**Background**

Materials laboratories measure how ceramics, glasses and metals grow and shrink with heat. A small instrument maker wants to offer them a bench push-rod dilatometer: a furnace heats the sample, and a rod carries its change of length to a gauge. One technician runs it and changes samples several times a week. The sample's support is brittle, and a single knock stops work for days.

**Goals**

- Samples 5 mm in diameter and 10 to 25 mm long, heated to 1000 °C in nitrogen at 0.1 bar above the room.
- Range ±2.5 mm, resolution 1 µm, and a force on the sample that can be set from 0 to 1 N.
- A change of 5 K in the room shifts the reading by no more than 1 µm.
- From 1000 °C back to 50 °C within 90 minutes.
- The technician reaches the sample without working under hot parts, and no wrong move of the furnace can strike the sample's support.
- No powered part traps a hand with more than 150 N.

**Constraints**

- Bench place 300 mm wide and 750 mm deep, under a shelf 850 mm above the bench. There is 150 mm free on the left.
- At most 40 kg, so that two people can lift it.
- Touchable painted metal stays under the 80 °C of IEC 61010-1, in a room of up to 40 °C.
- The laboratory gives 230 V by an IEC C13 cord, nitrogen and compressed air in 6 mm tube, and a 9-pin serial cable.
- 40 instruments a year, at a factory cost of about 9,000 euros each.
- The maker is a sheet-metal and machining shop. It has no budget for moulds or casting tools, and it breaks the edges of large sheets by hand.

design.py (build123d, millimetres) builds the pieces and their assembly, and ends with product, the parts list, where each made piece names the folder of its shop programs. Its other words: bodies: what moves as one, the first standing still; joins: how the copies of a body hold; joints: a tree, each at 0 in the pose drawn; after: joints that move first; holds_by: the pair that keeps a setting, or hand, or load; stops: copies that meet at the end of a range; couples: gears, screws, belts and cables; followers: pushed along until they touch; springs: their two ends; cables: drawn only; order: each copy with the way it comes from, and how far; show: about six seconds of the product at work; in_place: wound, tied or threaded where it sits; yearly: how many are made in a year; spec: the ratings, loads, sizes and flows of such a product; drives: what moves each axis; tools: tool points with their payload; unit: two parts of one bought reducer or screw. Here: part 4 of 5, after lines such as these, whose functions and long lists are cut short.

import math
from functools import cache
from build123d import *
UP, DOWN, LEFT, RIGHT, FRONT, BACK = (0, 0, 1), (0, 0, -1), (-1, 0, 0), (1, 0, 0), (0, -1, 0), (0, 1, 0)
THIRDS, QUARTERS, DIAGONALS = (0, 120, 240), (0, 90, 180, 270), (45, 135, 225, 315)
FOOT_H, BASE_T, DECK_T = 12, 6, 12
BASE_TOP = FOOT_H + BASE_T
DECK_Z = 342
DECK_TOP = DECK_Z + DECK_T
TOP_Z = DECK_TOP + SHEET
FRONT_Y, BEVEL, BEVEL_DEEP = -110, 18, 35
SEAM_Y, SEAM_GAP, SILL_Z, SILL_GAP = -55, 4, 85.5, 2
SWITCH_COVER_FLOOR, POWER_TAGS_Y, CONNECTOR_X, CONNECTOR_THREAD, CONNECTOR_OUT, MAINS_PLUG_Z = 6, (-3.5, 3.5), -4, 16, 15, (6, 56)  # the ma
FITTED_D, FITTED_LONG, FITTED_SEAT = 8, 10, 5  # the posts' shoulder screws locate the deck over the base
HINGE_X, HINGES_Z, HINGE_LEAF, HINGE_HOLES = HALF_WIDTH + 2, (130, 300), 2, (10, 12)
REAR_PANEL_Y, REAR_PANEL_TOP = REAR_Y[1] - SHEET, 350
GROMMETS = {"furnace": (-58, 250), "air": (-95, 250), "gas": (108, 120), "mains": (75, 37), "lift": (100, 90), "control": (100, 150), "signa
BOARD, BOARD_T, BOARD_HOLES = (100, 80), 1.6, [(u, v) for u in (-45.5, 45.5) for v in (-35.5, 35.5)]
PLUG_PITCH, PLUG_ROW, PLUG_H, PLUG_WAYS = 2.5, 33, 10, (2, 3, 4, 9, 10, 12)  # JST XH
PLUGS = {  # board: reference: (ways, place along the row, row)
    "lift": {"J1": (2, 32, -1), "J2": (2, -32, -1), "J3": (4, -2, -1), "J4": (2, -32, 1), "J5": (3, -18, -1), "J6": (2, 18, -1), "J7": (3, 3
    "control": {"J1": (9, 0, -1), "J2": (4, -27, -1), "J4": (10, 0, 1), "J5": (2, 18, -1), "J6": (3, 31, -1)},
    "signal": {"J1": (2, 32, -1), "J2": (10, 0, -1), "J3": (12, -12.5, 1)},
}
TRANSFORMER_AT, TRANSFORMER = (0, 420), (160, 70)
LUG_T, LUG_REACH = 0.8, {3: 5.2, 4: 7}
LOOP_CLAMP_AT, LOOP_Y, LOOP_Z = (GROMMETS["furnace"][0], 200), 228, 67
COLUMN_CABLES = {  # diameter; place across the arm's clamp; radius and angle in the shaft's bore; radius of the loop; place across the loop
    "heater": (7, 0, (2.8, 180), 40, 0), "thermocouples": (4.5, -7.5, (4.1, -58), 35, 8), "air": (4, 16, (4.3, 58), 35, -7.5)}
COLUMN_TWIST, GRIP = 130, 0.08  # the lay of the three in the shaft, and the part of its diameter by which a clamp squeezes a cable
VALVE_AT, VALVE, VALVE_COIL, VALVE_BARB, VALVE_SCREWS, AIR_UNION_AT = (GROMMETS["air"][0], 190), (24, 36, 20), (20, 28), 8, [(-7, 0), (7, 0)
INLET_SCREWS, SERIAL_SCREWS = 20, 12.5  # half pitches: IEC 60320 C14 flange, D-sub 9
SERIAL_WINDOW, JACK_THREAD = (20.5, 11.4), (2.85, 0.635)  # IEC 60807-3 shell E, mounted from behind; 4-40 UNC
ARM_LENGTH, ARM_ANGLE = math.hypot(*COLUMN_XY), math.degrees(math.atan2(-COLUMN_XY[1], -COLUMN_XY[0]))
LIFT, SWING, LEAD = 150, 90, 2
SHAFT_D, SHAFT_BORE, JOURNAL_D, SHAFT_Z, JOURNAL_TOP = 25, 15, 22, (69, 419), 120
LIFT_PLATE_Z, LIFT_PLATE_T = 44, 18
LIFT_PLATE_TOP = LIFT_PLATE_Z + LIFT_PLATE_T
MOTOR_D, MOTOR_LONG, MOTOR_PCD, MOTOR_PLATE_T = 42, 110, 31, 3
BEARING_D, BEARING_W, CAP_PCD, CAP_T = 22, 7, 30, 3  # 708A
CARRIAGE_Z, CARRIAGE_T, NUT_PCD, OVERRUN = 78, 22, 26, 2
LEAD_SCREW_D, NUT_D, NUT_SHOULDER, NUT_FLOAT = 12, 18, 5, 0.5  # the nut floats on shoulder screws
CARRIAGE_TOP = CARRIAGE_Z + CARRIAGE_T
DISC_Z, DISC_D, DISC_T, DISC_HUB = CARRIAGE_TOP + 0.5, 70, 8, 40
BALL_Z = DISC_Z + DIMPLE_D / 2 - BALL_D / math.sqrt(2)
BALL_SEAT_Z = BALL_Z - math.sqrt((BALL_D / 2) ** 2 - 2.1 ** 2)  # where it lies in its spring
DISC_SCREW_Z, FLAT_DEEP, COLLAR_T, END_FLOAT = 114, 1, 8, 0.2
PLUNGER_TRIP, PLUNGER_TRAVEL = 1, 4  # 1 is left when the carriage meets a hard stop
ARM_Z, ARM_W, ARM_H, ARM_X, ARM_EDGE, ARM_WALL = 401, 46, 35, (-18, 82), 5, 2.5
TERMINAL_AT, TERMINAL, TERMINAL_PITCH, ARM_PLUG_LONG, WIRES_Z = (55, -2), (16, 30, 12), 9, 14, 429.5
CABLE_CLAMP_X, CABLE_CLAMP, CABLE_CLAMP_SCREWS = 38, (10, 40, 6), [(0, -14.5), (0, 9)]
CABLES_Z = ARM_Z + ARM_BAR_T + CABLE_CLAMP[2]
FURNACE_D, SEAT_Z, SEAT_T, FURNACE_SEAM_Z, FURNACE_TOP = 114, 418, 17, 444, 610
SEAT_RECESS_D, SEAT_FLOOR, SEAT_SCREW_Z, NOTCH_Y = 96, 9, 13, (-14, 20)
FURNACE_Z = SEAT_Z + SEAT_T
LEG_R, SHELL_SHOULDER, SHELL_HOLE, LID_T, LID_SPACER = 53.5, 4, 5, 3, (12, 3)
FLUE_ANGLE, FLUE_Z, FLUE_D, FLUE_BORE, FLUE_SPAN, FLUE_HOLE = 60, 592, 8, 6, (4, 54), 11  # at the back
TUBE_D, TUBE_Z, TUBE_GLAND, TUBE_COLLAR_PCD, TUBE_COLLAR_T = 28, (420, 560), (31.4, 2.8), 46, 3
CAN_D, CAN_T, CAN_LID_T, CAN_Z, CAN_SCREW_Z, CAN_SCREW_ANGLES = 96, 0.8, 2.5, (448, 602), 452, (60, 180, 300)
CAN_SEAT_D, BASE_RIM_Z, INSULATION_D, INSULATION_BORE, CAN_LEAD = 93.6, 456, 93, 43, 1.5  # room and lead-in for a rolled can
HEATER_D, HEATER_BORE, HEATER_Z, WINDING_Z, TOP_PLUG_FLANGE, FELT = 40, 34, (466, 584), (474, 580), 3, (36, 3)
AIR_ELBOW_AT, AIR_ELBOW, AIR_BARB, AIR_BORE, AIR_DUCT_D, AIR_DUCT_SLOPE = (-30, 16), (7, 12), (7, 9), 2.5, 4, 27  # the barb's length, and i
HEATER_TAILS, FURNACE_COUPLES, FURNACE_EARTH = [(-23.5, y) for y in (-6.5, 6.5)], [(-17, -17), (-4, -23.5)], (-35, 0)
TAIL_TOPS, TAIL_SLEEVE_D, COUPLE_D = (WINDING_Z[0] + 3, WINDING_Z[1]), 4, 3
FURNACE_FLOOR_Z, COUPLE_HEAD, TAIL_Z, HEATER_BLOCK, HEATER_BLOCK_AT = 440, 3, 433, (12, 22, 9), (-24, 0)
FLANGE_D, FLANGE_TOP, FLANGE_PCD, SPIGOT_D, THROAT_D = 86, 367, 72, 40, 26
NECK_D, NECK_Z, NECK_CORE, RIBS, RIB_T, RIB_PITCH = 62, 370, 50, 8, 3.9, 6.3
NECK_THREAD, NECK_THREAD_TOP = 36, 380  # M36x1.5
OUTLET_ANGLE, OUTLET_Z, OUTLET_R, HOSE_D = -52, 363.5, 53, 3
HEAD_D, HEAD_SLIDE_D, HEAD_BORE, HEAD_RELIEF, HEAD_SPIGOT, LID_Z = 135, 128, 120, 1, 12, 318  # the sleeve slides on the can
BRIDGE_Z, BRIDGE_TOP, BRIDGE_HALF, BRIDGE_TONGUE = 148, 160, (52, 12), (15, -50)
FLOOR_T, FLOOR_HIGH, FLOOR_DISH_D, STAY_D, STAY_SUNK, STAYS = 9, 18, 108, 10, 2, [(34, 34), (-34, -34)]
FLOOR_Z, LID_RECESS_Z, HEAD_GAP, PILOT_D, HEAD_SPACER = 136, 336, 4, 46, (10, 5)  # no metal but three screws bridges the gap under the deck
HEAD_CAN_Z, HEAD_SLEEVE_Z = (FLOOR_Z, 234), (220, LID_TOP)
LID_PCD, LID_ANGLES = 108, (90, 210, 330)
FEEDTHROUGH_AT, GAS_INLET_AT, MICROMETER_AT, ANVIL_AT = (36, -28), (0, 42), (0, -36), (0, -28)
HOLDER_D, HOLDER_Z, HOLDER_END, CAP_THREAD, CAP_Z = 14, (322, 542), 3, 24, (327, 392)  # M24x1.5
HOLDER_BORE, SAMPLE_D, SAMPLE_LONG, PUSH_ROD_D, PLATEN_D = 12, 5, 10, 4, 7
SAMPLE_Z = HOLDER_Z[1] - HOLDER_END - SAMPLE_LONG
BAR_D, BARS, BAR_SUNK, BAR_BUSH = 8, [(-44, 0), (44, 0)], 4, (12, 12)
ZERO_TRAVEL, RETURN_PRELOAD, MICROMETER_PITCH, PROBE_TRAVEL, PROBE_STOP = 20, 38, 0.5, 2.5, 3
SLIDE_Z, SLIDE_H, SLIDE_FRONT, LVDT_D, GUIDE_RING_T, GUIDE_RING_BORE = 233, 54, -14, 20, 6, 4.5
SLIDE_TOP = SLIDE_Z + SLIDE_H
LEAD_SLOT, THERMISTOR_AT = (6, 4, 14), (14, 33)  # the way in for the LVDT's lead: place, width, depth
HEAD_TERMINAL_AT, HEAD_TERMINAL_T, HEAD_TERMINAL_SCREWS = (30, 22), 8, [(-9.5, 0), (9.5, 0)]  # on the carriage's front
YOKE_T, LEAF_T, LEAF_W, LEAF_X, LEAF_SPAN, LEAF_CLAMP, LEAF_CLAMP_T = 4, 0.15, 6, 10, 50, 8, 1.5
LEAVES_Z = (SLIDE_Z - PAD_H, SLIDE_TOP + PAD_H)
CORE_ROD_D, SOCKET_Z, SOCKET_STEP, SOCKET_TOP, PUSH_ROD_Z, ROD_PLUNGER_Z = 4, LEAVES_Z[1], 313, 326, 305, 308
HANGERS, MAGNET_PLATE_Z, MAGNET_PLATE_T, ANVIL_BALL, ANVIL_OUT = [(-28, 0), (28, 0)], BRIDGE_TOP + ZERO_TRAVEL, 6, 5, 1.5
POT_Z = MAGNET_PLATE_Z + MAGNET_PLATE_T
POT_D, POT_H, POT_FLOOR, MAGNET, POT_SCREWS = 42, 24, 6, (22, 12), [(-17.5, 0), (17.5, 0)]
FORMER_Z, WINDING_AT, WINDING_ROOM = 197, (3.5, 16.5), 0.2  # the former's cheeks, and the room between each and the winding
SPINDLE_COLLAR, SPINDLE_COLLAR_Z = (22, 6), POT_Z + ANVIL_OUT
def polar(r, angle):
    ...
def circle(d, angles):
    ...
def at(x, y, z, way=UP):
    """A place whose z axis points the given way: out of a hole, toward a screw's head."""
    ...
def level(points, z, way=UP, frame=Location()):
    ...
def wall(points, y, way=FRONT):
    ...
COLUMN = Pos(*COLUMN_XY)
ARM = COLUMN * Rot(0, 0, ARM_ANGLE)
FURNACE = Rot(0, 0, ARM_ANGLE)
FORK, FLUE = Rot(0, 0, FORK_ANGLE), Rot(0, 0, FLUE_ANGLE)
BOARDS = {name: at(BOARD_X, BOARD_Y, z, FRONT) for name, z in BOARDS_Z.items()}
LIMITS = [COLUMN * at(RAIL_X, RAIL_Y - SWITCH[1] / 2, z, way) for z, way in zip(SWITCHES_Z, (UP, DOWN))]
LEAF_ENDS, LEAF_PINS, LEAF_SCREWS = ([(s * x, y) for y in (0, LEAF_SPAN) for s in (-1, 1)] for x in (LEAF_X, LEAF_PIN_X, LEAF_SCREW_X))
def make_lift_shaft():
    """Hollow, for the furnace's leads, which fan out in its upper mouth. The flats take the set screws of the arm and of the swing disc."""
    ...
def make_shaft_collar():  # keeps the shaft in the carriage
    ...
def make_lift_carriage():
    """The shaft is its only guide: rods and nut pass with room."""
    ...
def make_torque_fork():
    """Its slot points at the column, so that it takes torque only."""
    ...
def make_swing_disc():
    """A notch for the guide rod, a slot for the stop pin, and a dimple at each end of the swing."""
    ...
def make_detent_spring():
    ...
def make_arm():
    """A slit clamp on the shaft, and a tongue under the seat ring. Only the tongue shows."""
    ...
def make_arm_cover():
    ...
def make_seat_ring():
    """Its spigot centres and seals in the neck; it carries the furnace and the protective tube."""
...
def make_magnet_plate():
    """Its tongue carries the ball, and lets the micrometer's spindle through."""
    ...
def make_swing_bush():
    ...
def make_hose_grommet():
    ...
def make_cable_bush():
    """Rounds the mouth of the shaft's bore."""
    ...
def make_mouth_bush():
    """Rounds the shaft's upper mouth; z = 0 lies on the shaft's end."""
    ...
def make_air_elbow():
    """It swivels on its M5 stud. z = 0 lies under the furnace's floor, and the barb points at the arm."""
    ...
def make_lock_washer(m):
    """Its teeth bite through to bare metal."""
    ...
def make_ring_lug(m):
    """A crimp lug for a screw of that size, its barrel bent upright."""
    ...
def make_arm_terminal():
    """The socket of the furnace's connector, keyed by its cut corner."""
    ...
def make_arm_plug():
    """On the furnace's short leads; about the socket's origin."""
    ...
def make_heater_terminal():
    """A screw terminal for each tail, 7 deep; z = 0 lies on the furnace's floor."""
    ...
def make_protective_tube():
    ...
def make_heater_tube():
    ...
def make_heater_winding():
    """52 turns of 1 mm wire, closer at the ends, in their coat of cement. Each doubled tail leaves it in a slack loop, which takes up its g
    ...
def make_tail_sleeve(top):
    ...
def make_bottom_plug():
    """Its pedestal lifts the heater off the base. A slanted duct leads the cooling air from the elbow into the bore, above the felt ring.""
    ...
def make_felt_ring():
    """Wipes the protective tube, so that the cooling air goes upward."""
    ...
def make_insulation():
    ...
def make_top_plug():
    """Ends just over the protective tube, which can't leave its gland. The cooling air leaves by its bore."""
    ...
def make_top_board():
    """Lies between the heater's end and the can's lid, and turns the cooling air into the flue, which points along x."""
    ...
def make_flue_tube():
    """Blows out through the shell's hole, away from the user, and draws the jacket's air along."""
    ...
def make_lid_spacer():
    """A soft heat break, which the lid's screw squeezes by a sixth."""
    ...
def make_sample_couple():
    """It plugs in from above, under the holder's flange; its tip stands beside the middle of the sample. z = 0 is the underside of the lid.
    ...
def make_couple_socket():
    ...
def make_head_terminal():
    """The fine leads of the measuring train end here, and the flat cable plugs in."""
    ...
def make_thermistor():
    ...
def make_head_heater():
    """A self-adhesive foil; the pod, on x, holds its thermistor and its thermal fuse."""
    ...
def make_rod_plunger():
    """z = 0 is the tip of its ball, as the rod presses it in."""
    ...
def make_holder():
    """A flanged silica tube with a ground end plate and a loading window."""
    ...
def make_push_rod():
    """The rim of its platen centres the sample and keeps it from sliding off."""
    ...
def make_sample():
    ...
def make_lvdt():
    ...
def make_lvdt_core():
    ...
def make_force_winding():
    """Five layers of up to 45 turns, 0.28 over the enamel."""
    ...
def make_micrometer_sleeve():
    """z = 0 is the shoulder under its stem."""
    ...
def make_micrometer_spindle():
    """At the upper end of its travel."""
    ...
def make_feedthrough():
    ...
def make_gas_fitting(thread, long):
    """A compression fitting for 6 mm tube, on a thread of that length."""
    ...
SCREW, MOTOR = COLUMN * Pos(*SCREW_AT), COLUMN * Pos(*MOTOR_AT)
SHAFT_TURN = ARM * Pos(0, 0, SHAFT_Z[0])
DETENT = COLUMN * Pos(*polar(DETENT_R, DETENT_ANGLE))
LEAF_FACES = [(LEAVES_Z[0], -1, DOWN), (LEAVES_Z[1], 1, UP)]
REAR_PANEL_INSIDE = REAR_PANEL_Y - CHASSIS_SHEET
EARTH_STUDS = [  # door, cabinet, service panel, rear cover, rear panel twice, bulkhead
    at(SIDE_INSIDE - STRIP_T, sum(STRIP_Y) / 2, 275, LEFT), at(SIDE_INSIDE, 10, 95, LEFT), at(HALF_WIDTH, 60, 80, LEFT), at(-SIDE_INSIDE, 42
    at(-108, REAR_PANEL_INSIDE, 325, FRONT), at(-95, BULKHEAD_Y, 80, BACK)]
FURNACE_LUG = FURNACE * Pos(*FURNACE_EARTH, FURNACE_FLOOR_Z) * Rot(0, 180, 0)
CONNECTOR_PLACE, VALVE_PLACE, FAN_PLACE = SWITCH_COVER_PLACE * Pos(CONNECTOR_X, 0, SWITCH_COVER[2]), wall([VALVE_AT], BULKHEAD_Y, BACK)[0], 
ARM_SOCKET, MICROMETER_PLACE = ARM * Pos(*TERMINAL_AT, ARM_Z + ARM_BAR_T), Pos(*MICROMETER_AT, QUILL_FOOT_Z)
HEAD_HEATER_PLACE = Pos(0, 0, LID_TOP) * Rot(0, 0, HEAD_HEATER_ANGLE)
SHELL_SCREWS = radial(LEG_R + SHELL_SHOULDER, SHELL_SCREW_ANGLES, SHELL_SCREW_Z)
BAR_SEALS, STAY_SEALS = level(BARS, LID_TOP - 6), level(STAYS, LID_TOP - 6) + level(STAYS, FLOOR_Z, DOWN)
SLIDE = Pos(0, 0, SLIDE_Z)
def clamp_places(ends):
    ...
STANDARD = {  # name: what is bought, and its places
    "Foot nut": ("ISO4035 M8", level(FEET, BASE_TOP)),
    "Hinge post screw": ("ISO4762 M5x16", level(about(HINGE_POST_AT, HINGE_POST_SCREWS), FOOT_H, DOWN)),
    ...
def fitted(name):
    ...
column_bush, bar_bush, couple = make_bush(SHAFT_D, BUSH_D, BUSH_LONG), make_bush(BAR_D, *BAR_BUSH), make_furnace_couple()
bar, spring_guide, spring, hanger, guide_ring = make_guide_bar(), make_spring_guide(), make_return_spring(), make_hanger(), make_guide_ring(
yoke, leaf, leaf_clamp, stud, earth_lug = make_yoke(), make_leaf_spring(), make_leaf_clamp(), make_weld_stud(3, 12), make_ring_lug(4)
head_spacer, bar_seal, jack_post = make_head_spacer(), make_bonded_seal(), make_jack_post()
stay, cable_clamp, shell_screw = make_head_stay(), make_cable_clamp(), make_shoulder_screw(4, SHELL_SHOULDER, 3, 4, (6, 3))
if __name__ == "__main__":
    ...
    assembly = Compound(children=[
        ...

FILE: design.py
        COLUMN * Pos(0, 0, CARRIAGE_Z) * make_lift_carriage(),  # Lift carriage-1
        COLUMN * Pos(0, 0, DISC_Z) * make_swing_bush(),  # Swing bush-1
        COLUMN * FORK * Pos(0, 0, CARRIAGE_TOP) * make_torque_fork(),  # Torque fork-1
        DETENT * Pos(0, 0, CARRIAGE_Z + 6) * make_detent_spring(),  # Detent spring-1
        COLUMN * Pos(0, 0, DISC_Z) * make_swing_disc(),  # Swing disc-1
        SHAFT_TURN * make_lift_shaft(),  # Lift shaft-1
        SHAFT_TURN * make_cable_bush(),  # Cable bush-1
        ARM * Pos(0, 0, SHAFT_Z[1]) * make_mouth_bush(),  # Mouth bush-1
        COLUMN * Pos(0, 0, CARRIAGE_Z - END_FLOAT - COLLAR_T) * Rot(0, 0, -90) * make_shaft_collar(),  # Shaft collar-1
        ARM * Pos(0, 0, ARM_Z) * make_arm(),  # Arm-1
        ARM * Pos(0, 0, ARM_Z) * make_arm_cover(),  # Arm cover-1
        ARM_SOCKET * make_arm_terminal(),  # Arm terminal-1
        ARM_SOCKET * make_arm_plug(),  # Arm plug-1
        *[ARM * Pos(CABLE_CLAMP_X, 0, CABLES_Z) * Rot(0, turn, 0) * cable_clamp for turn in (180, 0)],  # Cable clamp
        FURNACE * Pos(0, 0, SEAT_Z) * make_seat_ring(),  # Seat ring-1
        FURNACE * Pos(0, 0, SEAT_Z + SEAT_FLOOR) * make_tube_collar(),  # Tube collar-1
        Pos(0, 0, TUBE_Z[0]) * make_protective_tube(),  # Protective tube-1
        FURNACE * Pos(0, 0, FURNACE_Z) * make_furnace_base(),  # Furnace base-1
        FURNACE_LUG * make_lock_washer(3),  # Furnace lock washer-1
        FURNACE_LUG * Pos(0, 0, LUG_T) * make_ring_lug(3),  # Furnace earth lug-1
        FURNACE * Pos(*HEATER_TAILS[0], FURNACE_FLOOR_Z) * make_tail_sleeve(TAIL_TOPS[0]),  # Short tail sleeve-1
        FURNACE * Pos(*HEATER_TAILS[1], FURNACE_FLOOR_Z) * make_tail_sleeve(TAIL_TOPS[1]),  # Long tail sleeve-1
        FURNACE * Pos(*HEATER_BLOCK_AT, FURNACE_FLOOR_Z) * make_heater_terminal(),  # Heater terminal-1
        FURNACE * Pos(*AIR_ELBOW_AT, FURNACE_FLOOR_Z) * make_air_elbow(),  # Air elbow-1
        Pos(0, 0, FURNACE_SEAM_Z) * make_felt_ring(),  # Felt ring-1
        FURNACE * Pos(0, 0, FURNACE_SEAM_Z) * make_bottom_plug(),  # Bottom plug-1
        Pos(0, 0, HEATER_Z[0]) * make_heater_tube(),  # Heater tube-1
        FURNACE * Pos(0, 0, WINDING_Z[0]) * make_heater_winding(),  # Heater winding-1
        *[place * couple for place in level(FURNACE_COUPLES, FURNACE_FLOOR_Z, UP, FURNACE)],  # Furnace thermocouple
        FURNACE * Pos(0, 0, BASE_RIM_Z) * make_insulation(),  # Insulation-1
        Pos(0, 0, HEATER_Z[1]) * make_top_plug(),  # Top plug-1
        FLUE * Pos(0, 0, HEATER_Z[1]) * make_top_board(),  # Top board-1
        FLUE * at(FLUE_SPAN[0], 0, FLUE_Z, RIGHT) * make_flue_tube(),  # Flue tube-1
        FURNACE * Pos(0, 0, CAN_Z[0]) * make_inner_can(),  # Inner can-1
        Pos(0, 0, CAN_Z[1]) * make_can_lid(),  # Can lid-1
        Pos(0, 0, FURNACE_SEAM_Z) * make_furnace_shell(),  # Furnace shell-1
        *[place * shell_screw for place in SHELL_SCREWS],  # Shell screw
        Pos(0, 0, CAN_Z[1] + CAN_LID_T) * make_lid_spacer(),  # Lid spacer-1
        Pos(0, 0, FURNACE_TOP) * make_furnace_lid(),  # Furnace lid-1
        Pos(0, 0, DECK_TOP) * make_base_flange(),  # Base flange-1
        Pos(*polar(OUTLET_R, OUTLET_ANGLE), TOP_Z) * make_hose_grommet(),  # Hose grommet-1

        Pos(0, 0, FLANGE_TOP) * make_bright_ring(),  # Bright ring-1
        Pos(0, 0, NECK_Z) * make_neck(),  # Neck-1
        Pos(0, 0, LID_Z) * make_head_lid(),  # Head lid-1
        Pos(0, 0, LID_RECESS_Z) * make_head_pilot(),  # Head pilot-1
        *[place * head_spacer for place in level(circle(LID_PCD, LID_ANGLES), DECK_Z - HEAD_SPACER[1])],  # Head spacer
        HEAD_HEATER_PLACE * make_head_heater(),  # Head heater-1
        Pos(0, 0, HEAD_SLEEVE_Z[0]) * make_head_sleeve(),  # Head sleeve-1
        Pos(0, 0, HEAD_CAN_Z[0]) * make_head_can(),  # Head can-1
        *[place * stay for place in level(STAYS, FLOOR_Z + FLOOR_T - STAY_SUNK)],  # Head stay
        *[place * bar_seal for place in STAY_SEALS[:2]],  # Stay top seal
        *[place * bar_seal for place in STAY_SEALS[2:]],  # Stay foot seal
        Pos(0, 0, FLOOR_Z) * make_head_floor(),  # Head floor-1
        at(*FEEDTHROUGH_AT, FLOOR_Z, DOWN) * make_feedthrough(),  # Feedthrough-1
        at(*GAS_INLET_AT, FLOOR_Z, DOWN) * make_gas_fitting(8, 8),  # Gas inlet-1
        Pos(0, 0, BRIDGE_Z) * make_head_bridge(),  # Head bridge-1
        MICROMETER_PLACE * make_micrometer_quill(),  # Micrometer quill-1
        MICROMETER_PLACE * make_micrometer_sleeve(),  # Micrometer sleeve-1
        MICROMETER_PLACE * make_micrometer_spindle(),  # Micrometer spindle-1
        Pos(*MICROMETER_AT, SPINDLE_COLLAR_Z) * make_spindle_collar(),  # Spindle collar-1
        Pos(0, 0, HOLDER_Z[0]) * make_holder(),  # Holder tube-1
        Pos(0, 0, CAP_Z[0]) * make_holder_cap(),  # Holder cap-1
        Pos(0, 0, LID_Z) * make_sample_couple(),  # Sample thermocouple-1
        Pos(0, 0, LID_Z) * make_couple_socket(),  # Couple socket-1
        *[place * bar for place in level(BARS, BRIDGE_TOP - BAR_SUNK)],  # Guide bar
        *[place * bar_seal for place in BAR_SEALS],  # Bar top seal
        *[place * spring_guide for place in level(BARS, BRIDGE_TOP)],  # Spring guide
        *[place * spring for place in level(BARS, BRIDGE_TOP + 2)],  # Return spring
        Pos(0, 0, SLIDE_Z) * make_measuring_carriage(),  # Measuring carriage-1
        *[place * bar_bush for z in (SLIDE_Z, SLIDE_TOP - BAR_BUSH[1]) for place in level(BARS, z)],  # Bar bush
        Pos(0, 0, SLIDE_Z + GUIDE_RING_T) * make_lvdt(),  # LVDT coil-1
        SLIDE * wall([HEAD_TERMINAL_AT], SLIDE_FRONT)[0] * make_head_terminal(),  # Head terminal-1
        SLIDE * wall([THERMISTOR_AT], SLIDE_FRONT)[0] * make_thermistor(),  # Head thermistor-1
        *[Pos(0, 0, z) * guide_ring for z in (SLIDE_Z, SLIDE_TOP - GUIDE_RING_T)],  # Guide ring
        *[place * hanger for place in level(HANGERS, POT_Z)],  # Hanger
        Pos(0, 0, MAGNET_PLATE_Z) * make_magnet_plate(),  # Magnet plate-1
        Pos(0, 0, POT_Z) * make_magnet_pot(),  # Magnet pot-1
        Pos(0, 0, POT_Z + POT_FLOOR + MAGNET[1]) * make_pole_piece(),  # Pole piece-1
        *[Pos(0, 0, z + s * LEAF_T / 2) * leaf for z, s, _ in LEAF_FACES],  # Leaf spring
        *[place * leaf_clamp for place in clamp_places(LEAF_ENDS[2:]) + clamp_places(LEAF_ENDS[:2])],  # Leaf clamp
        *[Pos(0, 0, z) * yoke for z in (LEAVES_Z[0], LEAVES_Z[1] - YOKE_T)],  # Yoke
        Pos(0, 0, SLIDE_Z - PROBE_STOP) * make_core_rod(),  # Core rod-1
        Pos(0, 0, SLIDE_Z + SLIDE_H / 2) * make_lvdt_core(),  # LVDT core-1
        Pos(0, 0, FORMER_Z) * make_coil_former(),  # Coil former-1
        Pos(0, 0, FORMER_Z) * make_force_winding(),  # Force winding-1
        Pos(0, 0, SOCKET_Z) * make_rod_socket(),  # Rod socket-1
        at(0, -PUSH_ROD_D / 2, ROD_PLUNGER_Z, FRONT) * make_rod_plunger(),  # Rod plunger-1
        Pos(0, 0, PUSH_ROD_Z) * make_push_rod(),  # Push rod-1
        Pos(0, 0, SAMPLE_Z) * make_sample(),  # Sample-1
        *fitted("Foot nut"),  # Foot nut
        *fitted("Hinge post screw"),  # Hinge post screw
        *fitted("Cover pin"),  # Cover pin
        *fitted("Bracket nut"),  # Bracket nut
        *fitted("Bracket screw"),  # Bracket screw
        *fitted("Cabinet screw"),  # Cabinet screw
        *fitted("Rear cover screw"),  # Rear cover screw
        *fitted("Service nut"),  # Service nut
        *fitted("Service screw"),  # Service screw
        *fitted("Rear lip screw"),  # Rear lip screw
        *fitted("Top screw"),  # Top screw
        *fitted("Hinge screw"),  # Hinge screw
        *fitted("Door screw"),  # Door screw
        *fitted("Catch screw"),  # Catch screw
        *fitted("Door magnet screw"),  # Door magnet screw
        *fitted("Panel nut"),  # Panel nut
        *fitted("Button nut"),  # Button nut
        *fitted("Power switch nut"),  # Power switch nut
        *fitted("Switch cover screw"),  # Switch cover screw
        *fitted("Mains clamp screw"),  # Mains clamp screw
        *fitted("Bulkhead nut"),  # Bulkhead nut
        *fitted("Bulkhead screw"),  # Bulkhead screw
        *fitted("Standoff"),  # Standoff
        *fitted("Board screw"),  # Board screw
        *fitted("Supply screw"),  # Supply screw
        *fitted("Valve screw"),  # Valve screw
        *fitted("Loop clamp screw"),  # Loop clamp screw
        *fitted("Transformer screw"),  # Transformer screw
        *fitted("Transformer washer"),  # Transformer washer
        *fitted("Transformer nut"),  # Transformer nut
        *fitted("Unit screw"),  # Unit screw
        *fitted("Earth washer"),  # Earth washer
        *fitted("Inlet earth screw"),  # Inlet earth screw
        *fitted("Earth screw"),  # Earth screw
        *fitted("Earth nut"),  # Earth nut
        *fitted("Rear panel nut"),  # Rear panel nut
        *fitted("Rear panel screw"),  # Rear panel screw
        *fitted("Inlet screw"),  # Inlet screw
        *fitted("Socket nut"),  # Socket nut
        *fitted("Panel fitting nut"),  # Panel fitting nut
        *fitted("Fan nut"),  # Fan nut
        *fitted("Fan screw"),  # Fan screw
        *fitted("Fan bracket screw"),  # Fan bracket screw
        *fitted("Sleeve screw"),  # Sleeve screw
        *fitted("Lift pin"),  # Lift pin
        *fitted("Guard screw"),  # Guard screw
        *fitted("Lift plate washer"),  # Lift plate washer
        *fitted("Lift plate screw"),  # Lift plate screw
        *fitted("Bearing cap screw"),  # Bearing cap screw
        *fitted("Bearing nut"),  # Bearing nut
        *fitted("Screw pulley set screw"),  # Screw pulley set screw
        *fitted("Motor pulley set screw"),  # Motor pulley set screw
        *fitted("Motor plate nut"),  # Motor plate nut
        *fitted("Motor plate washer"),  # Motor plate washer
        *fitted("Motor plate screw"),  # Motor plate screw
        *fitted("Motor screw"),  # Motor screw
        *fitted("Guide rod screw"),  # Guide rod screw
        *fitted("Stop collar set screw"),  # Stop collar set screw
        *fitted("Rail screw"),  # Rail screw
        *fitted("Limit screw"),  # Limit screw
        *fitted("Limit nut"),  # Limit nut
        *fitted("Fork screw"),  # Fork screw
        *fitted("Stop pin"),  # Stop pin
        *fitted("Detent screw"),  # Detent screw
        *fitted("Detent ball"),  # Detent ball
        *fitted("Disc set screw"),  # Disc set screw
        *fitted("Shaft collar set screw"),  # Shaft collar set screw
        *fitted("Arm clamp screw"),  # Arm clamp screw
        *fitted("Arm set screw"),  # Arm set screw
        *fitted("Arm cover screw"),  # Arm cover screw
        *fitted("Terminal screw"),  # Terminal screw
        *fitted("Cable clamp screw"),  # Cable clamp screw
        *fitted("Tongue screw"),  # Tongue screw
        *fitted("Seat set screw"),  # Seat set screw
        *fitted("Tube O-ring"),  # Tube O-ring
        *fitted("Tube collar screw"),  # Tube collar screw
        *fitted("Furnace earth screw"),  # Furnace earth screw
        *fitted("Heater terminal screw"),  # Heater terminal screw
        *fitted("Can screw"),  # Can screw
        *fitted("Furnace lid screw"),  # Furnace lid screw
        *fitted("Flange screw"),  # Flange screw
        *fitted("Flange O-ring"),  # Flange O-ring
        *fitted("Neck O-ring"),  # Neck O-ring
        *fitted("Seat O-ring"),  # Seat O-ring
        *fitted("Holder O-ring"),  # Holder O-ring
        *fitted("Lid O-ring"),  # Lid O-ring
        *fitted("Can O-ring"),  # Can O-ring
        *fitted("Floor O-ring"),  # Floor O-ring
        *fitted("Quill O-ring"),  # Quill O-ring
        *fitted("Spindle O-ring"),  # Spindle O-ring
        *fitted("Head screw"),  # Head screw
        *fitted("Head can screw"),  # Head can screw
        *fitted("Head sleeve screw"),  # Head sleeve screw
        *fitted("Bar top screw"),  # Bar top screw
        *fitted("Bar foot screw"),  # Bar foot screw
        *fitted("Stay top screw"),  # Stay top screw
        *fitted("Stay foot screw"),  # Stay foot screw
        *fitted("Stem set screw"),  # Stem set screw
        *fitted("Spindle set screw"),  # Spindle set screw
        *fitted("Couple socket screw"),  # Couple socket screw
        *fitted("Head terminal screw"),  # Head terminal screw
        *fitted("LVDT set screw"),  # LVDT set screw
        *fitted("Hanger screw"),  # Hanger screw
        *fitted("Pot screw"),  # Pot screw
        *fitted("Anvil ball"),  # Anvil ball
        *fitted("Force magnet"),  # Force magnet
        *fitted("Root screw"),  # Root screw
        *fitted("Yoke screw"),  # Yoke screw
        *fitted("Root pin"),  # Root pin
        *fitted("Yoke pin"),  # Yoke pin
    ])


# ================================================================ product
PALE, GREY, BLACK, BARE, STEEL, ZINC = "#e2dcdc paint", "#8f8c98 paint", "#1f1c21 paint", "aluminium", "stainless steel", "zinc steel"
DC01, AL, SS, FREE = "steel DC01", "aluminium 6061-T6", "stainless steel 304", "free-cutting steel 11SMnPb30"
ANODISED, STOVED = "#2a232b anodised aluminium", "#2a232b paint"
BLACK_SCREWS = ("Furnace lid screw", "Arm cover screw", "Seat set screw", "Top screw")


def made(material, finish, **more):
    return {"material": material, "finish": finish, **more}


def bought(name, material, finish, grams, *threads, **more):
    return {"bought": name, "material": material, "finish": finish, "grams": grams, **({"threads": list(threads)} if threads else {}), **more}


def thread(male, d, pitch, start, end):
    """start and end: points, or heights on the piece's axis."""
    return {"male": male, "d": d, "pitch": pitch, **{k: list(v) if isinstance(v, tuple) else [0, 0, v] for k, v in (("from", start), ("to", end))}}


def copies(name, *numbers):
    """The named copies; all of them for a standard part."""
    return [f"{name}-{k}" for k in numbers or range(1, (len(STANDARD[name][1]) if name in STANDARD else 1) + 1)]


def each(*names):
    return [copy for name in names for copy in copies(name)]


def put(what, way=UP, travel=40):
    """With no travel, way is a list of straight moves from the piece's place outward."""
    return {"put": [what] if isinstance(what, str) else what, **({"from": list(way), "travel": travel} if travel else {"path": way})}


def drive_in(*names, turned=False, travel=25):
    """Standard parts go in along their own axes, those of one direction in one step."""
    steps = []
    for name in names:
        ways = {}
        for copy, place in zip(copies(name), STANDARD[name][1]):
            ways.setdefault(tuple(round(v, 5) * (-1 if turned else 1) + 0.0 for v in Plane(place).z_dir), []).append(copy)
        long = float(STANDARD[name][0].split("x")[-1]) if STANDARD[name][0].startswith("ISO4762") else 0
        steps += [put(group, way, max(travel, long + 5)) for way, group in ways.items()]
    return steps


def group(name, way, travel, *steps):
    return [{"group": name, "steps": list(steps)}, put("@" + name, way, travel)]


def first(copy):
    return {"put": [copy]}


def joined(how, others, host):
    return [[copy, host, how] for copy in ([others] if isinstance(others, str) else others)]


def point(place, x=0, y=0, z=0):
    return tuple((place * Pos(x, y, z)).position)


def cable(d, colour, *stations):
    """A cable along straight runs, its corners rounded; a body's name says what carries the corners after it, and a number gives their radius."""
    body, radius, corners, radii = "frame", 3.3 * d, [], []
    for station in stations:
        if isinstance(station, str):
            body = station
        elif isinstance(station, tuple):
            corners.append((body, Vector(station)))
            radii.append(radius)
        else:
            radius = station
    ways = [(b - a).normalized() for (_, a), (_, b) in zip(corners, corners[1:])]
    through = [(*corners[0], ways[0])]
    for (body, p), radius, before, after in zip(corners[1:], radii[1:], ways, ways[1:]):
        back = radius * math.tan(math.radians(before.get_angle(after)) / 2)
        through += [(body, p - before * back, before), (body, p + after * back, after)] if back > 0.05 else [(body, p, after)]
    through.append((*corners[-1], ways[-1]))
    return {"d": d, "finish": colour if " " in colour else f"{colour} rubber", "through": [[b, [round(v, 2) for v in p], [round(v, 4) for v in way]] for b, p, way in through]}


def socket(board, ref, out=13.5, shift=0):
    """The last two stations of a cable that ends in a board's plug."""
    _, u, row = PLUGS[board][ref]
    return [point(BOARDS[board], u + shift, row * PLUG_ROW, BOARD_T + PLUG_H + z) for z in (out, 0)]


def through_grommet(name, dx, dz, *ys):
    x, z = GROMMETS[name]
    return [(x + dx, y, z + dz) for y in ys]


def column_cable(name, colour, on_arm, *to):
    """Along the arm and through its clamp, down the shaft, in which it twists with the swing, and round the loop that pays out the lift's stroke, to the loop clamp."""
    (d, _, (r, angle), loop, across), (clamp_x, clamp_z) = COLUMN_CABLES[name], LOOP_CLAMP_AT
    top, foot = ARM_Z - 12, SHAFT_Z[0] + 20
    bore = [point(ARM, *polar(r, angle + COLUMN_TWIST * k / 4), top + (foot - top) * k / 4) for k in range(5)]
    x, y, _ = bore[-1]
    return cable(d, colour, "arm", 3.1 * d, *(point(ARM, *station) for station in on_arm), *bore, (x, y, SHAFT_Z[0]),
                 "frame", loop, (x, y, LOOP_Z - loop), (clamp_x + across, LOOP_Y, LOOP_Z - loop), 3.3 * d, (clamp_x + across, LOOP_Y, clamp_z), *to)


def in_clamp(name, *xs):
    """Stations on the arm, in line with a cable's channel."""
    return [(x, COLUMN_CABLES[name][1], CABLES_Z) for x in xs]


def over_loop_clamp(name, z):
    """A station above the loop clamp, in line with a cable's channel."""
    return LOOP_CLAMP_AT[0] + COLUMN_CABLES[name][-1], LOOP_Y, z


def furnace_lead(d, colour, *stations):
    """From a place in the furnace, through the seat ring's notch, to the arm's plug."""
    end = point(ARM, TERMINAL_AT[0] + TERMINAL[0] / 2 + ARM_PLUG_LONG, stations[-1][1], WIRES_Z)
    return cable(d, f"{colour} glass fibre braid", "arm", *(point(FURNACE, *station) for station in stations), end)


def on_slide(x, y, z):
    """A station beside the head's terminal."""
    return HEAD_TERMINAL_AT[0] + x, SLIDE_FRONT - HEAD_TERMINAL_T / 2 + y, SLIDE_Z + HEAD_TERMINAL_AT[1] + z


def into_lug(lug, out=95):
    return [point(lug, LUG_REACH[4], 0, z) for z in (out, 4)]


def from_lug(lug, out):
    return into_lug(lug, out)[::-1]


def earth_stud(k):
    way = Plane(EARTH_STUDS[k - 1]).z_dir
    return [put(f"{name}-{k}", way, 12) for name in ("Earth stud", "Earth lock washer", "Earth lug", "Earth nut")]


def mains(colour, *stations):
    return cable(2.8, colour, *stations)


def into_feedthrough(dx, dy, z):
    return [(FEED_IN[0] + dx, FEED_IN[1] + dy, height) for height in (z, FEED_IN[2])]


def plug_copies():
    counts, pairs = {}, []
    for board, plugs in PLUGS.items():
        for ways, _, _ in plugs.values():
            counts[ways] = counts.get(ways, 0) + 1
            pairs.append((f"Plug {ways} way-{counts[ways]}", f"{board.title()} board-1"))
    return pairs


OUTLET = [(*polar(r, OUTLET_ANGLE), z) for r, z in ((30, OUTLET_Z), (OUTLET_R, OUTLET_Z), (OUTLET_R, DECK_Z + 2.5), (90, DECK_Z + 2.5), (90, 315))]
TAGS_Y, INLET_Y, BREAKER_Y, UNION_Y, PAD_Z = FRONT_Y + 32.2, REAR_PANEL_Y - 48, REAR_PANEL_INSIDE - 34, REAR_PANEL_Y - 20, BASE_TOP + TRANSFORMER[1] + 6
FEED_IN, SOCKET_BACK, BARB_X = (*FEEDTHROUGH_AT, FLOOR_Z + 14), TERMINAL_AT[0] - TERMINAL[0] / 2, ARM_LENGTH + AIR_ELBOW_AT[0] - AIR_ELBOW[0] / 2 - AIR_BARB[0]
VALVE_IN, VALVE_OUT = ([point(VALVE_PLACE, 0, s * (VALVE[1] / 2 + out), VALVE[2] / 2) for out in (reach, VALVE_BARB)] for s, reach in ((1, VALVE_AT[1] - VALVE[1] / 2 - AIR_UNION_AT[1]), (-1, 39)))
GEARMOTOR, LEAD_SCREW = "DC gear motor 24 V 15 W, 10:1, 300 rpm", "lead screw Tr12x2 with machined ends and flanged bronze nut"
MICROMETER, BEARING, HINGE = "micrometer head 0-25 mm, 0.5 mm pitch, long spindle", "angular contact ball bearing 708A, 8x22x7", "stainless butt hinge 40x30"
THYRISTOR = "phase-angle thyristor unit 230 V 10 A with soft start, on its heat sink"
CONNECTOR, POST_SCREW = "keyed latching connector, 3 contacts 250 V 13 A and 5 for signals", "shoulder screw ISO 7379 8x10, M6"
BAR_SEAL, PHENOLIC = "bonded seal M4, steel ring with FKM lip", "phenolic laminate"
LIMIT, COOLING_FAN, LVDT = "sealed long-stroke micro switch, changeover, plunger with 3 mm overtravel, with lead", "fan 80x80x25 with brushless motor, 24 V 2 W", "LVDT +-2.5 mm, 20x42"

PIECES = {
    "Base plate": made("aluminium 5052-H32", BARE), "Post": made(AL, BARE), "Deck": made(AL, BARE),
    "Cabinet cover": made(DC01, PALE), "Cabinet side": made(DC01, PALE), "Fascia": made(DC01, PALE), "Door": made(DC01, PALE),
    "Rear cover": made(DC01, GREY), "Rear side": made(DC01, GREY), "Cover lug": made(DC01, PALE), "Rear panel": made(DC01, GREY), "Bulkhead": made(DC01, BLACK),
    "Service panel": made(DC01, PALE), "Hinge post": made(AL, BARE), "Door strip": made("mild steel S235", PALE), "Door rib": made(DC01, PALE),
    "Catch bracket": made(DC01, ZINC), "Fan bracket": made(DC01, BLACK), "Switch rail": made(DC01, ZINC), "Motor plate": made(DC01, ZINC), "Bearing cap": made(DC01, ZINC),
    "Switch panel": made("acetal (POM)", "black plastic"), "Badge": made("aluminium 5052-H32", "#35408f paint"),
    "Lift board": made("FR4", "green"), "Control board": made("FR4", "green"), "Signal board": made("FR4", "green"),
    "Column sleeve": made(AL, PALE), "Lift plate": made(AL, BARE), "Lift spacer": made(AL, BARE), "Lift carriage": made(AL, BARE), "Bearing spacer": made("stainless steel 303", STEEL),
    "Lift shaft": made("hardened shaft steel", "chrome"), "Guide rod": made("hardened shaft steel", "chrome"), "Torque rod": made("hardened shaft steel", "chrome"),
    "Stop collar": made(FREE, "blackened steel"), "Shaft collar": made(FREE, "blackened steel"), "Swing disc": made("alloy steel 42CrMo4", "blackened steel"),
    "Detent spring": made("spring steel", "steel"), "Return spring": made(SS, STEEL),
    "Arm": made(AL, PALE), "Arm cover": made(AL, PALE), "Seat ring": made(AL, PALE), "Tube collar": made("aluminium 5052-H32", BARE),
    "Furnace base": made(AL, STOVED), "Furnace shell": made(AL, STOVED), "Furnace lid": made(AL, STOVED),  # under the 80 C of IEC 61010-1 for painted metal, in a room of 40 C too
    "Inner can": made(SS, STEEL), "Can lid": made(SS, STEEL),
    "Base flange": made(AL, PALE, threads=[thread(True, NECK_THREAD, 1.5, NECK_THREAD_TOP - DECK_TOP, NECK_Z - DECK_TOP)]),
    "Bright ring": made("stainless steel 303", "polished stainless steel"), "Neck": made(AL, ANODISED, threads=[thread(False, NECK_THREAD, 1.5, 0, 7.6)]),
    "Head lid": made(AL, BARE, threads=[thread(False, CAP_THREAD, 1.5, LID_RECESS_Z - LID_Z, 11.5)]), "Head can": made(AL, BARE), "Head floor": made(AL, BARE),
    "Holder cap": made("stainless steel 303", STEEL, threads=[thread(True, CAP_THREAD, 1.5, 2.5, 10.5)]),
    "Guide bar": made("hardened shaft steel", "chrome"), "Spring guide": made("acetal (POM)", "white plastic"), "Hanger": made(FREE, "nickel"),
    "Measuring carriage": made(AL, BARE), "Magnet plate": made(AL, BARE), "Guide ring": made("PTFE", "white plastic"),
    "Magnet pot": made(FREE, "nickel"), "Pole piece": made(FREE, "nickel"), "Yoke": made(AL, BARE), "Leaf clamp": made(SS, STEEL),
    "Leaf spring": made("phosphor bronze", "bronze", flexible=True),
    "Core rod": made("titanium grade 2", STEEL, threads=[thread(True, 3, 0.5, -10, -1.5), thread(True, 3, 0.5, 71, 61.5)]),
    "Rod socket": made("titanium grade 2", STEEL, threads=[thread(False, 3, 0.5, 0, 7.5)]),
    "Coil former": made(AL, BARE, threads=[thread(False, 3, 0.5, 29, 21)]),
    "Cover bracket": made(DC01, ZINC), "Belt guard": made(DC01, ZINC), "Torque fork": made("acetal (POM)", "white plastic"), "Spindle collar": made("steel C45", "steel"),
    "Switch cover": made(PHENOLIC, "#6b4226 plastic"), "Head pilot": made(PHENOLIC, "#6b4226 plastic"), "Head spacer": made(PHENOLIC, "#6b4226 plastic"),
    "Head sleeve": made(AL, BARE), "Head stay": made(AL, BARE), "Head bridge": made(AL, BARE), "Micrometer quill": made(FREE, "nickel"), "Cable clamp": made("acetal (POM)", "black plastic"),
    "Loop clamp": made("acetal (POM)", "black plastic"), "Loop clamp cap": made("acetal (POM)", "black plastic"),
}
for name, piece in PIECES.items():
    piece["folder"] = name.lower().replace(" ", "_")
for name, (what, _) in STANDARD.items():
    PIECES[name] = {"bought": what, **({"finish": "blackened steel"} if name in BLACK_SCREWS else {"material": "rubber FKM"} if "O-ring" in name else {})}
PIECES["Rear lug"] = {**PIECES["Cover lug"], "finish": GREY}
PIECES["Head screw"] |= {"material": SS, "finish": STEEL}  # A2, which passes little heat
PIECES["Furnace lid screw"] |= {"material": SS}  # and so is this
PIECES |= {
    "Foot": bought("rubber foot 32x12 with M8 stud", "rubber", "black rubber", 20, thread(True, 8, 1.25, FOOT_H + 10, FOOT_H)),
    "Hinge leaf": bought(HINGE, SS, STEEL, 9), "Door leaf": bought(HINGE, SS, STEEL, 8),
    "Door magnet": bought("ferrite pot magnet 16x13, M4, 12 N on painted sheet", "steel", ZINC, 12, thread(False, 4, 0.7, 0, 7)),
    "Lift button": bought("push button, momentary, 13 square, 24 V 1 A", "PC", "#f08a3c plastic", 6, thread(True, 10, 0.75, -22, 0)),
    "Power switch": bought("latching push switch, 16 mm series, two poles, 250 V 5 A", "PC", "#1d2a26 plastic", 12, thread(True, 16, 1, -22, 0)),
    "Mains clamp": bought("saddle clamp for a 6.5 mm cable", "PA6", "white plastic", 2), "Cable bush": bought("nylon cable bush for a 15 hole", "PA6", "black plastic", 1),
    "Mouth bush": bought("nylon cable bush for a 19 hole", "PA6", "black plastic", 0.5),
    "Switch connector": bought("M12 power panel connector, K-coded, pins, 630 V 12 A, M16x1.5, with leads", "PA6", "black plastic", 14,
                               thread(True, CONNECTOR_THREAD, 1.5, -SWITCH_COVER_FLOOR, 0), thread(True, 12, 1, CONNECTOR_OUT, 4)),
    "Mains plug": bought("M12 power cable plug, K-coded, sockets, 630 V 12 A, moulded on its cable", "TPU", "black plastic", 20, thread(False, 12, 1, MAINS_PLUG_Z[0], CONNECTOR_OUT)),
    "Air valve": bought("proportional solenoid valve 24 V 2 W for air, normally shut, 25 l/min at 2 bar, with barbs", "aluminium", BARE, 90,
                        *[thread(False, 3, 0.5, (x, y, 0), (x, y, 6)) for x, y in VALVE_SCREWS]),
    "Air elbow": bought("swivel elbow M5 with a barb for 4 mm hose", "brass", "nickel", 5, thread(True, 5, 0.8, FURNACE_SEAM_Z - FURNACE_FLOOR_Z, 0)),
    "Air union": bought("bulkhead reducing union, 4 to 6 mm tube", "brass", "brass", 38, thread(True, 12, 1, -20, 0)),
    "Shell screw": bought("precision shoulder screw 4x4, M3x4, blackened A2", SS, "blackened steel", 1.2, thread(True, 3, 0.5, -SHELL_SHOULDER - 4, -SHELL_SHOULDER)),
    "Lid spacer": bought("silicone washer 12x3.4x3", "silicone", "red rubber", 0.4),
    "Head heater": bought("self-adhesive foil heater 76x50, 24 V 20 W, with NTC thermistor and thermal fuse 72 C", "polyimide", "#b5651d plastic", 4),
    **{name: bought(POST_SCREW, "steel", "blackened steel", 12, thread(True, 6, 1, -FITTED_LONG - 11, -FITTED_LONG)) for name in ("Post foot screw", "Post top screw")},
    "Lead nut screw": bought("shoulder screw ISO 7379 4x5, M3", "steel", "blackened steel", 1.6, thread(True, 3, 0.5, -NUT_SHOULDER - 7, -NUT_SHOULDER)),
    **{name: bought(BAR_SEAL, "steel", ZINC, 0.2) for name in ("Bar top seal", "Stay top seal", "Stay foot seal")},
    "Grommet": bought("rubber grommet for an 18 hole", "rubber", "black rubber", 1), "Hose grommet": bought("rubber grommet for a 5 hole", "rubber", "black rubber", 0.1),
    "Panel stud": bought("weld stud M3x12", "steel", "steel", 0.6, thread(True, 3, 0.5, 12, 1)),
    "Earth stud": bought("weld stud M4x8", "steel", "steel", 0.8, thread(True, 4, 0.7, 8, 1.2)),
    "Earth lock washer": bought("serrated lock washer DIN 6798 A4.3", "spring steel", ZINC, 0.2), "Furnace lock washer": bought("serrated lock washer DIN 6798 A3.2", "spring steel", ZINC, 0.1),
    "Earth lug": bought("crimp ring terminal M4, 1.5 mm2", "copper", "tin", 0.7), "Furnace earth lug": bought("crimp ring terminal M3, 1.5 mm2", "copper", "tin", 0.5),
    **{f"Plug {ways} way": bought(f"JST XH header and plug, {ways} way, 3 A", "PA6", "white plastic", 0.3 * ways) for ways in PLUG_WAYS},
    "Drive supply": bought("enclosed power supply 230 V to 24 V 3 A", "aluminium", BARE, 260, *[thread(False, 3, 0.5, (x, 0, 0), (x, 0, 6)) for x in (-27.5, 27.5)]),
    "Signal supply": bought("enclosed power supply 230 V to 15 V 1.7 A", "aluminium", BARE, 180, *[thread(False, 3, 0.5, (x, 0, 0), (x, 0, 6)) for x in (-27.5, 27.5)]),
    "Transformer": bought("toroidal isolating transformer 230 V to 100 V, 800 VA, with thermal fuse", "copper", "#5a4a3a plastic", 6400),
    "Thyristor unit": bought(THYRISTOR, "PBT-GF30", "black plastic", 90), "Thyristor sink": bought(THYRISTOR, "aluminium", "black paint", 210),
    "Contactor": bought("contactor, two poles, 230 V 9 A, coil 24 V 2 W", "PA6", "grey plastic", 220),
    "Mains terminal": bought("screw terminal block, 4 way, 250 V 20 A, covered", "PA6", "black plastic", 50),
    "Mains inlet": bought("IEC 60320 C14 inlet with filter, 250 V 10 A", "PA6", "black plastic", 45),
    "Breaker": bought("thermal circuit breaker 250 V 5 A", "PA6", "black plastic", 18, thread(True, 12, 1, 10, 0)),
    "Serial socket": bought("D-sub 9 socket with 4-40 inserts", "steel", ZINC, 7, *[thread(False, *JACK_THREAD, (x, 0, 0), (x, 0, -4)) for x in (-SERIAL_SCREWS, SERIAL_SCREWS)]),
    "Jack post": bought("D-sub jack post 4-40 UNC", "brass", "nickel", 0.8, thread(True, *JACK_THREAD, -5, 0)),
    "Gas union": bought("bulkhead union for 6 mm tube", "brass", "brass", 38, thread(True, 12, 1, -20, 0)),
    "Outlet union": bought("bulkhead reducing union, 3 to 6 mm tube", "brass", "brass", 38, thread(True, 12, 1, -20, 0)),
    "Gas inlet": bought("compression fitting M8x1 for 6 mm tube, with seal", "brass", "brass", 18, thread(True, 8, 1, -8, 0)),
    "Feedthrough": bought("hermetic feedthrough M12x1 with its seal and keyed plug, 12 pins, two of them for type S", "brass", "nickel", 35, thread(True, 12, 1, -14, 0)),
    "Fan": bought(COOLING_FAN, "PBT-GF30", "black plastic", 55), "Fan rotor": bought(COOLING_FAN, "PBT-GF30", "black plastic", 25),
    "Column bush": bought("sintered bronze bush 25x32x20", "sintered bronze", "bronze", 42),
    "Bar bush": bought("sintered bronze bush 8x12x12", "sintered bronze", "bronze", 5), "Swing bush": bought("flanged sintered bronze bush 22x28x22.5", "sintered bronze", "bronze", 40),
    "Wiper": bought("rod wiper 25x32x5", "rubber NBR", "black rubber", 2),
    "Bearing outer ring": bought(BEARING, "bearing steel 100Cr6", "steel", 8), "Bearing inner ring": bought(BEARING, "bearing steel 100Cr6", "steel", 4),
    "Lead screw": bought(LEAD_SCREW, "steel C45", "steel", 160, thread(True, 8, 1, -23, -17)), "Lead nut": bought(LEAD_SCREW, "phosphor bronze", "bronze", 54),
    "Pulley": bought("timing pulley HTD 3M, 20 teeth, bore 6", "aluminium", BARE, 9, thread(False, 3, 0.5, (0, -7.5, 12), (0, -3, 12))),
    "Belt": bought("timing belt HTD 180-3M-6", "rubber CR", "black rubber", 3),
    "Gearmotor": bought(GEARMOTOR, "steel", ZINC, 480, *[thread(False, 3, 0.5, (x, y, 0), (x, y, 7)) for x, y in circle(MOTOR_PCD, DIAGONALS)]),
    "Gearmotor shaft": bought(GEARMOTOR, "steel", "steel", 8),
    "Limit switch": bought(LIMIT, "PBT-GF30", "black plastic", 3), "Limit plunger": bought(LIMIT, "acetal (POM)", "red plastic", 0.1),
    "Arm terminal": bought(CONNECTOR, "PBT-GF30", "black plastic", 9), "Arm plug": bought(CONNECTOR, "PBT-GF30", "black plastic", 7),
    "Heater terminal": bought("steatite screw terminal block, 2 way, 250 V 16 A, stainless inserts", "ceramic", "white", 7),
    "Head terminal": bought("terminal strip with a keyed socket, 10 way", "PBT-GF30", "black plastic", 3), "Head thermistor": bought("NTC thermistor probe 2x8, 10k, 0.1 K", SS, STEEL, 0.2),
    "Couple socket": bought("thermocouple socket, type S, two poles", "ceramic", "white", 2),
    "Rod plunger": bought("spring plunger M3x7 with acetal ball, 3 N", SS, STEEL, 0.3, thread(True, 3, 0.5, 0.5, 7)),
    "Protective tube": bought("fused silica tube 28x140, one end closed, the other ground", "glass", "clear", 38),
    "Holder tube": bought("fused silica dilatometer holder 14x12x220, flanged, with window", "glass", "clear", 21),
    "Push rod": bought("fused silica push rod 4x224 with a cupped platen, ground", "glass", "clear", 6),
    "Sample": bought("alumina reference sample 5x10", "ceramic", "white", 0.8, prop=True),
    "Heater tube": bought("alumina tube 40x34x118", "ceramic", "white", 156),
    "Heater winding": bought("FeCrAl heating wire 1 mm, 6.8 m, 100 V 800 W", "FeCrAl", "steel", 70),
    "Bottom plug": bought("ceramic fibre board ring 86x28, stepped, with an air duct", "ceramic", "white", 21), "Top plug": bought("ceramic fibre board stopper 43x25, bore 6", "ceramic", "white", 7),
    "Top board": bought("microporous insulating disc 93x18, for 1200 C", "ceramic", "white", 32), "Flue tube": bought("fused silica tube 8x6x50", "glass", "clear", 2.4),
    "Felt ring": bought("ceramic felt ring 36x28x3, for 1200 C", "felt", "white", 0.2),
    "Insulation": bought("microporous insulating sleeve 93x43x128, for 1200 C", "ceramic", "white", 204),
    "Short tail sleeve": bought("alumina tube 4x2.2x35", "ceramic", "white", 1.2), "Long tail sleeve": bought("alumina tube 4x2.2x138", "ceramic", "white", 4.6),
    "Furnace thermocouple": bought("type S thermocouple in a closed alumina sheath 3x87, on an M5 nipple, for 1400 C", "ceramic", "white", 3, thread(True, 5, 0.8, 4, 0)),
    "Sample thermocouple": bought("type S thermocouple in twin-bore alumina 1.2x216, on a two-pin foot, for 1400 C", "ceramic", "white", 1),
    "Micrometer sleeve": bought(MICROMETER, "steel", "chrome", 35), "Micrometer spindle": bought(MICROMETER, "steel", "chrome", 55),
    "LVDT coil": bought(LVDT, SS, STEEL, 45), "LVDT core": bought(LVDT, "steel", "steel", 3),
    "Force winding": bought("enamelled copper wire 0.25 mm, 200 turns, 6 ohm", "copper", "copper", 8),
}

product = {
    "name": "Vertical push-rod dilatometer with furnace lift arm",
    "yearly": 40,
    "pieces": PIECES,

    "bodies": {
        "frame": ["Base plate-1"],
        "door": ["Door-1", *copies("Door leaf", 1, 2), *copies("Door rib", 1, 2), *each("Door screw", "Door strip", "Earth stud", "Earth lock washer", "Earth lug"), "Earth nut-1"],
        "lift carriage": [*each("Lift carriage", "Swing bush", "Lead nut", "Torque fork", "Fork screw", "Stop pin", "Detent screw", "Detent spring"), *copies("Lead nut screw", 1, 2, 3, 4)],
        "arm": [*copies("Furnace thermocouple", 1, 2), *copies("Shell screw", 1, 2, 3), *copies("Cable clamp", 1, 2), *each(
            "Cable bush", "Mouth bush", "Cable clamp screw", "Air elbow", "Felt ring", "Top board", "Flue tube", "Arm plug", "Short tail sleeve", "Long tail sleeve", "Heater terminal", "Heater terminal screw",
            "Arm", "Lift shaft", "Swing disc", "Disc set screw", "Shaft collar", "Shaft collar set screw", "Arm clamp screw", "Arm set screw", "Arm cover", "Arm cover screw",
            "Arm terminal", "Terminal screw", "Tongue screw", "Seat ring", "Seat O-ring", "Seat set screw", "Tube collar", "Tube collar screw", "Tube O-ring", "Protective tube",
            "Furnace base", "Furnace lock washer", "Furnace earth lug", "Furnace earth screw", "Bottom plug", "Heater tube", "Heater winding", "Insulation", "Top plug", "Inner can", "Can screw", "Can lid", "Furnace shell",
            "Lid spacer", "Furnace lid", "Furnace lid screw")],
        "lead screw": ["Lead screw-1", "Pulley-1", *copies("Bearing inner ring", 1, 2), *each("Bearing spacer", "Bearing nut", "Screw pulley set screw")],
        "motor shaft": ["Gearmotor shaft-1", "Pulley-2", "Motor pulley set screw-1"],
        "detent ball": ["Detent ball-1"], "lower plunger": ["Limit plunger-1"], "upper plunger": ["Limit plunger-2"], "fan rotor": ["Fan rotor-1"],
        "micrometer": each("Micrometer spindle", "Spindle collar", "Spindle set screw"),
        "measuring carriage": [
            *each("Measuring carriage", "LVDT coil", "LVDT set screw", "Magnet plate", "Magnet pot", "Force magnet", "Pole piece", "Anvil ball", "Hanger screw", "Pot screw", "Root screw"),
            *each("Root pin", "Head terminal", "Head terminal screw", "Head thermistor"),
            *copies("Bar bush", 1, 2, 3, 4), *copies("Guide ring", 1, 2), *copies("Hanger", 1, 2), *copies("Leaf spring", 1, 2), *copies("Leaf clamp", 1, 2, 3, 4)],
        "probe": [*each("Core rod", "LVDT core", "Coil former", "Force winding", "Rod socket", "Rod plunger", "Push rod", "Sample", "Yoke screw", "Yoke pin"), *copies("Yoke", 1, 2), *copies("Leaf clamp", 5, 6, 7, 8)],
    },
    "joins": [  # set screws and the bearing nut go in with threadlocker
        *joined("weld", ["Cabinet side-1", "Fascia-1", *copies("Cover lug", 1, 2)], "Cabinet cover-1"),  # TIG seams, ground flush; the lugs are spot welded
        *joined("weld", "Fascia-1", "Cabinet side-1"),
        *joined("weld", ["Rear side-1", *copies("Rear lug", 1, 2)], "Rear cover-1"),  # the rear cover's own corners are welded too
        *joined("weld", ["Door strip-1", *copies("Door rib", 1, 2)], "Door-1"), *joined("weld", copies("Door rib", 1, 2), "Door strip-1"),  # and so are the door's mitres
        *joined("weld", "Can lid-1", "Inner can-1"),  # TIG
        *joined("weld", copies("Panel stud", 1, 2), "Fascia-1"),  # studs by capacitor discharge: it leaves no mark outside
        *[[f"Earth stud-{k}", host, "weld"] for k, host in enumerate(each("Door strip", "Cabinet side", "Service panel", "Rear cover", "Rear panel", "Rear panel", "Bulkhead"), 1)],
        *joined("press", each("Bulkhead nut", "Standoff"), "Bulkhead-1"), *joined("press", copies("Rear panel nut"), "Rear panel-1"), *joined("press", copies("Fan nut"), "Fan bracket-1"),
        *joined("press", copies("Service nut"), "Cabinet side-1"),
        *[[f"Bracket nut-{k}", f"Cover bracket-{k}", "press"] for k in (1, 2, 3, 4)], *joined("press", copies("Motor plate nut"), "Motor plate-1"),
        *joined("press", each("Cover pin", "Lift pin"), "Base plate-1"), *joined("press", each("Cable bush", "Mouth bush"), "Lift shaft-1"), *joined("press", "Micrometer quill-1", "Head bridge-1"),
        *joined("press", copies("Root pin"), "Measuring carriage-1"), *joined("press", copies("Yoke pin", 1, 2), "Yoke-1"), *joined("press", copies("Yoke pin", 3, 4), "Yoke-2"),
        *joined("press", ["Wiper-1", *copies("Column bush", 1, 2)], "Column sleeve-1"), *joined("press", each("Swing bush", "Stop pin"), "Lift carriage-1"),
        *joined("press", copies("Bar bush", 1, 2, 3, 4), "Measuring carriage-1"), *joined("press", "Anvil ball-1", "Magnet plate-1"),
        *joined("press", "Tube O-ring-1", "Protective tube-1"),  # rubber that grips by its stretch and squeeze
        *joined("glue", "Badge-1", "Fascia-1"), *joined("glue", "LVDT core-1", "Core rod-1"), *joined("glue", "Head thermistor-1", "Measuring carriage-1"),
        *joined("glue", ["Magnet pot-1", "Pole piece-1"], "Force magnet-1"), *joined("glue", "Force winding-1", "Coil former-1"), *joined("glue", "Head heater-1", "Head lid-1"),
        *joined("glue", "Heater winding-1", "Heater tube-1"), *joined("glue", "Flue tube-1", "Top board-1"),  # no glue, but fired alumina cement for 1600 C
        *joined("rests", "Sample-1", "Push rod-1"),
        *[[plug, board, "solder"] for plug, board in plug_copies()],  # only the header is soldered, and the plug pulls out of it
    ],
    "joints": [
        {"name": "lift", "type": "slide", "on": "frame", "moves": "lift carriage", "at": point(COLUMN, z=CARRIAGE_TOP), "axis": UP, "range": [0, LIFT]},
        {"name": "swing", "type": "hinge", "on": "lift carriage", "moves": "arm", "at": point(COLUMN, z=DISC_Z), "axis": DOWN, "range": [0, SWING], "after": {"lift": LIFT},
         "holds_by": ["Detent ball-1", "Swing disc-1"]},
        {"name": "micrometer", "type": "screw", "on": "frame", "moves": "micrometer", "at": point(MICROMETER_PLACE), "axis": DOWN, "pitch": MICROMETER_PITCH, "range": [0, 360 * ZERO_TRAVEL / MICROMETER_PITCH]},
        {"name": "zero", "type": "slide", "on": "frame", "moves": "measuring carriage", "at": [0, 0, SLIDE_Z], "axis": UP, "range": [-ZERO_TRAVEL, 0]},
        {"name": "probe", "type": "slide", "on": "measuring carriage", "moves": "probe", "at": [0, 0, SLIDE_TOP], "axis": UP, "range": [-PROBE_TRAVEL, PROBE_TRAVEL],
         "after": {"micrometer": 2160}},  # the rod rises only as far as the sample shrinks or is set down
        {"name": "door", "type": "hinge", "on": "frame", "moves": "door", "at": [HINGE_X, SEAM_Y, HINGES_Z[0]], "axis": UP, "range": [0, 180], "holds_by": "hand"},  # shut, it is held by the magnet
        {"name": "lead screw", "type": "hinge", "on": "frame", "moves": "lead screw", "at": point(SCREW, z=LIFT_PLATE_TOP - BEARING_W), "axis": DOWN},
        {"name": "motor shaft", "type": "hinge", "on": "frame", "moves": "motor shaft", "at": point(MOTOR, z=LIFT_PLATE_Z), "axis": DOWN},
        {"name": "detent", "type": "slide", "on": "lift carriage", "moves": "detent ball", "at": point(DETENT, z=BALL_Z), "axis": UP, "range": [-1.5, 0]},
        {"name": "lower limit", "type": "slide", "on": "frame", "moves": "lower plunger", "at": point(LIMITS[0]), "axis": UP, "range": [PLUNGER_TRIP - PLUNGER_TRAVEL, PLUNGER_TRIP]},
        {"name": "upper limit", "type": "slide", "on": "frame", "moves": "upper plunger", "at": point(LIMITS[1]), "axis": UP, "range": [0, PLUNGER_TRAVEL]},
        {"name": "fan", "type": "hinge", "on": "frame", "moves": "fan rotor", "at": point(FAN_PLACE, z=8), "axis": BACK},
    ],
    "stops": [
        {"joint": "swing", "at": 0, "between": ["Swing disc-1", "Stop pin-1"]}, {"joint": "swing", "at": SWING, "between": ["Swing disc-1", "Stop pin-1"]},
        {"joint": "door", "at": 0, "between": ["Door-1", "Door magnet-1"]}, {"joint": "door", "at": 180, "between": ["Door leaf-1", "Hinge leaf-1"]},
    ],
    "couples": [
        {"follows": "lead screw", "drive": "lift", "ratio": 360 / LEAD, "between": ["Lead screw-1", "Lead nut-1"], "unit": True},
        {"follows": "motor shaft", "drive": "lead screw", "between": ["Pulley-2", "Pulley-1"], "belt": "Belt-1"},
    ],
    "followers": [
        {"joint": "zero", "between": ["Anvil ball-1", "Spindle collar-1"], "toward": 1},
        {"joint": "detent", "between": ["Detent ball-1", "Swing disc-1"], "toward": 1},
        {"joint": "lower limit", "between": ["Limit plunger-1", "Lift carriage-1"], "toward": 1},
        {"joint": "upper limit", "between": ["Limit plunger-2", "Lift carriage-1"], "toward": -1},
    ],
    "springs": [
        {"copy": "Detent spring-1", "from": ["lift carriage", point(DETENT, z=CARRIAGE_Z + 6)], "to": ["detent ball", point(DETENT, z=BALL_SEAT_Z)]},
        *[{"copy": f"Return spring-{k}", "from": ["frame", [x, y, BRIDGE_TOP + 2]], "to": ["measuring carriage", [x, y, SLIDE_Z]]} for k, (x, y) in enumerate(BARS, 1)],
        *[{"copy": f"Leaf spring-{k}", "from": ["measuring carriage", [LEAF_X, LEAF_SPAN, z]], "to": ["probe", [LEAF_X, 0, z]]}
          for k, z in enumerate((z + s * LEAF_T / 2 for z, s, _ in LEAF_FACES), 1)],
    ],
    "drives": [
        # The screw has 2 mm lead and, with the belt, 26 % efficiency; it locks itself. Upward the H-bridge gives 1.06 A, 0.36 N m: weight, bushes, wiper and a seal that has stuck (100 N) need 195 N.
        # Downward it gives 0.36 A, 0.09 N m, which is 75 N: with the weight, a hand under the furnace meets 115 N at most. The seat's O-ring is squeezed 12 % and greased.
        {"joint": "lift", "by": ["Gearmotor-1", "Gearmotor shaft-1"], "rated": 270, "peak": 290, "speed": 10, "brake": False},
        # 4.2 N an ampere: 0.4 A carries the probe, bends the leaves and presses the sample with the full 1 N; at the usual 0.2 N the coil takes 0.15 A and 0.14 W
        {"joint": "probe", "by": ["Magnet pot-1", "Force winding-1"], "rated": 1.8, "peak": 2.1, "speed": 5, "brake": False},
        {"joint": "fan", "by": ["Fan-1", "Fan rotor-1"], "rated": 0.003, "peak": 0.006, "speed": 18000, "brake": False},
    ],
    "tools": [{"on": "Push rod-1", "at": [0, 0, SAMPLE_Z], "payload_kg": 0.1}],  # 1 N on the sample
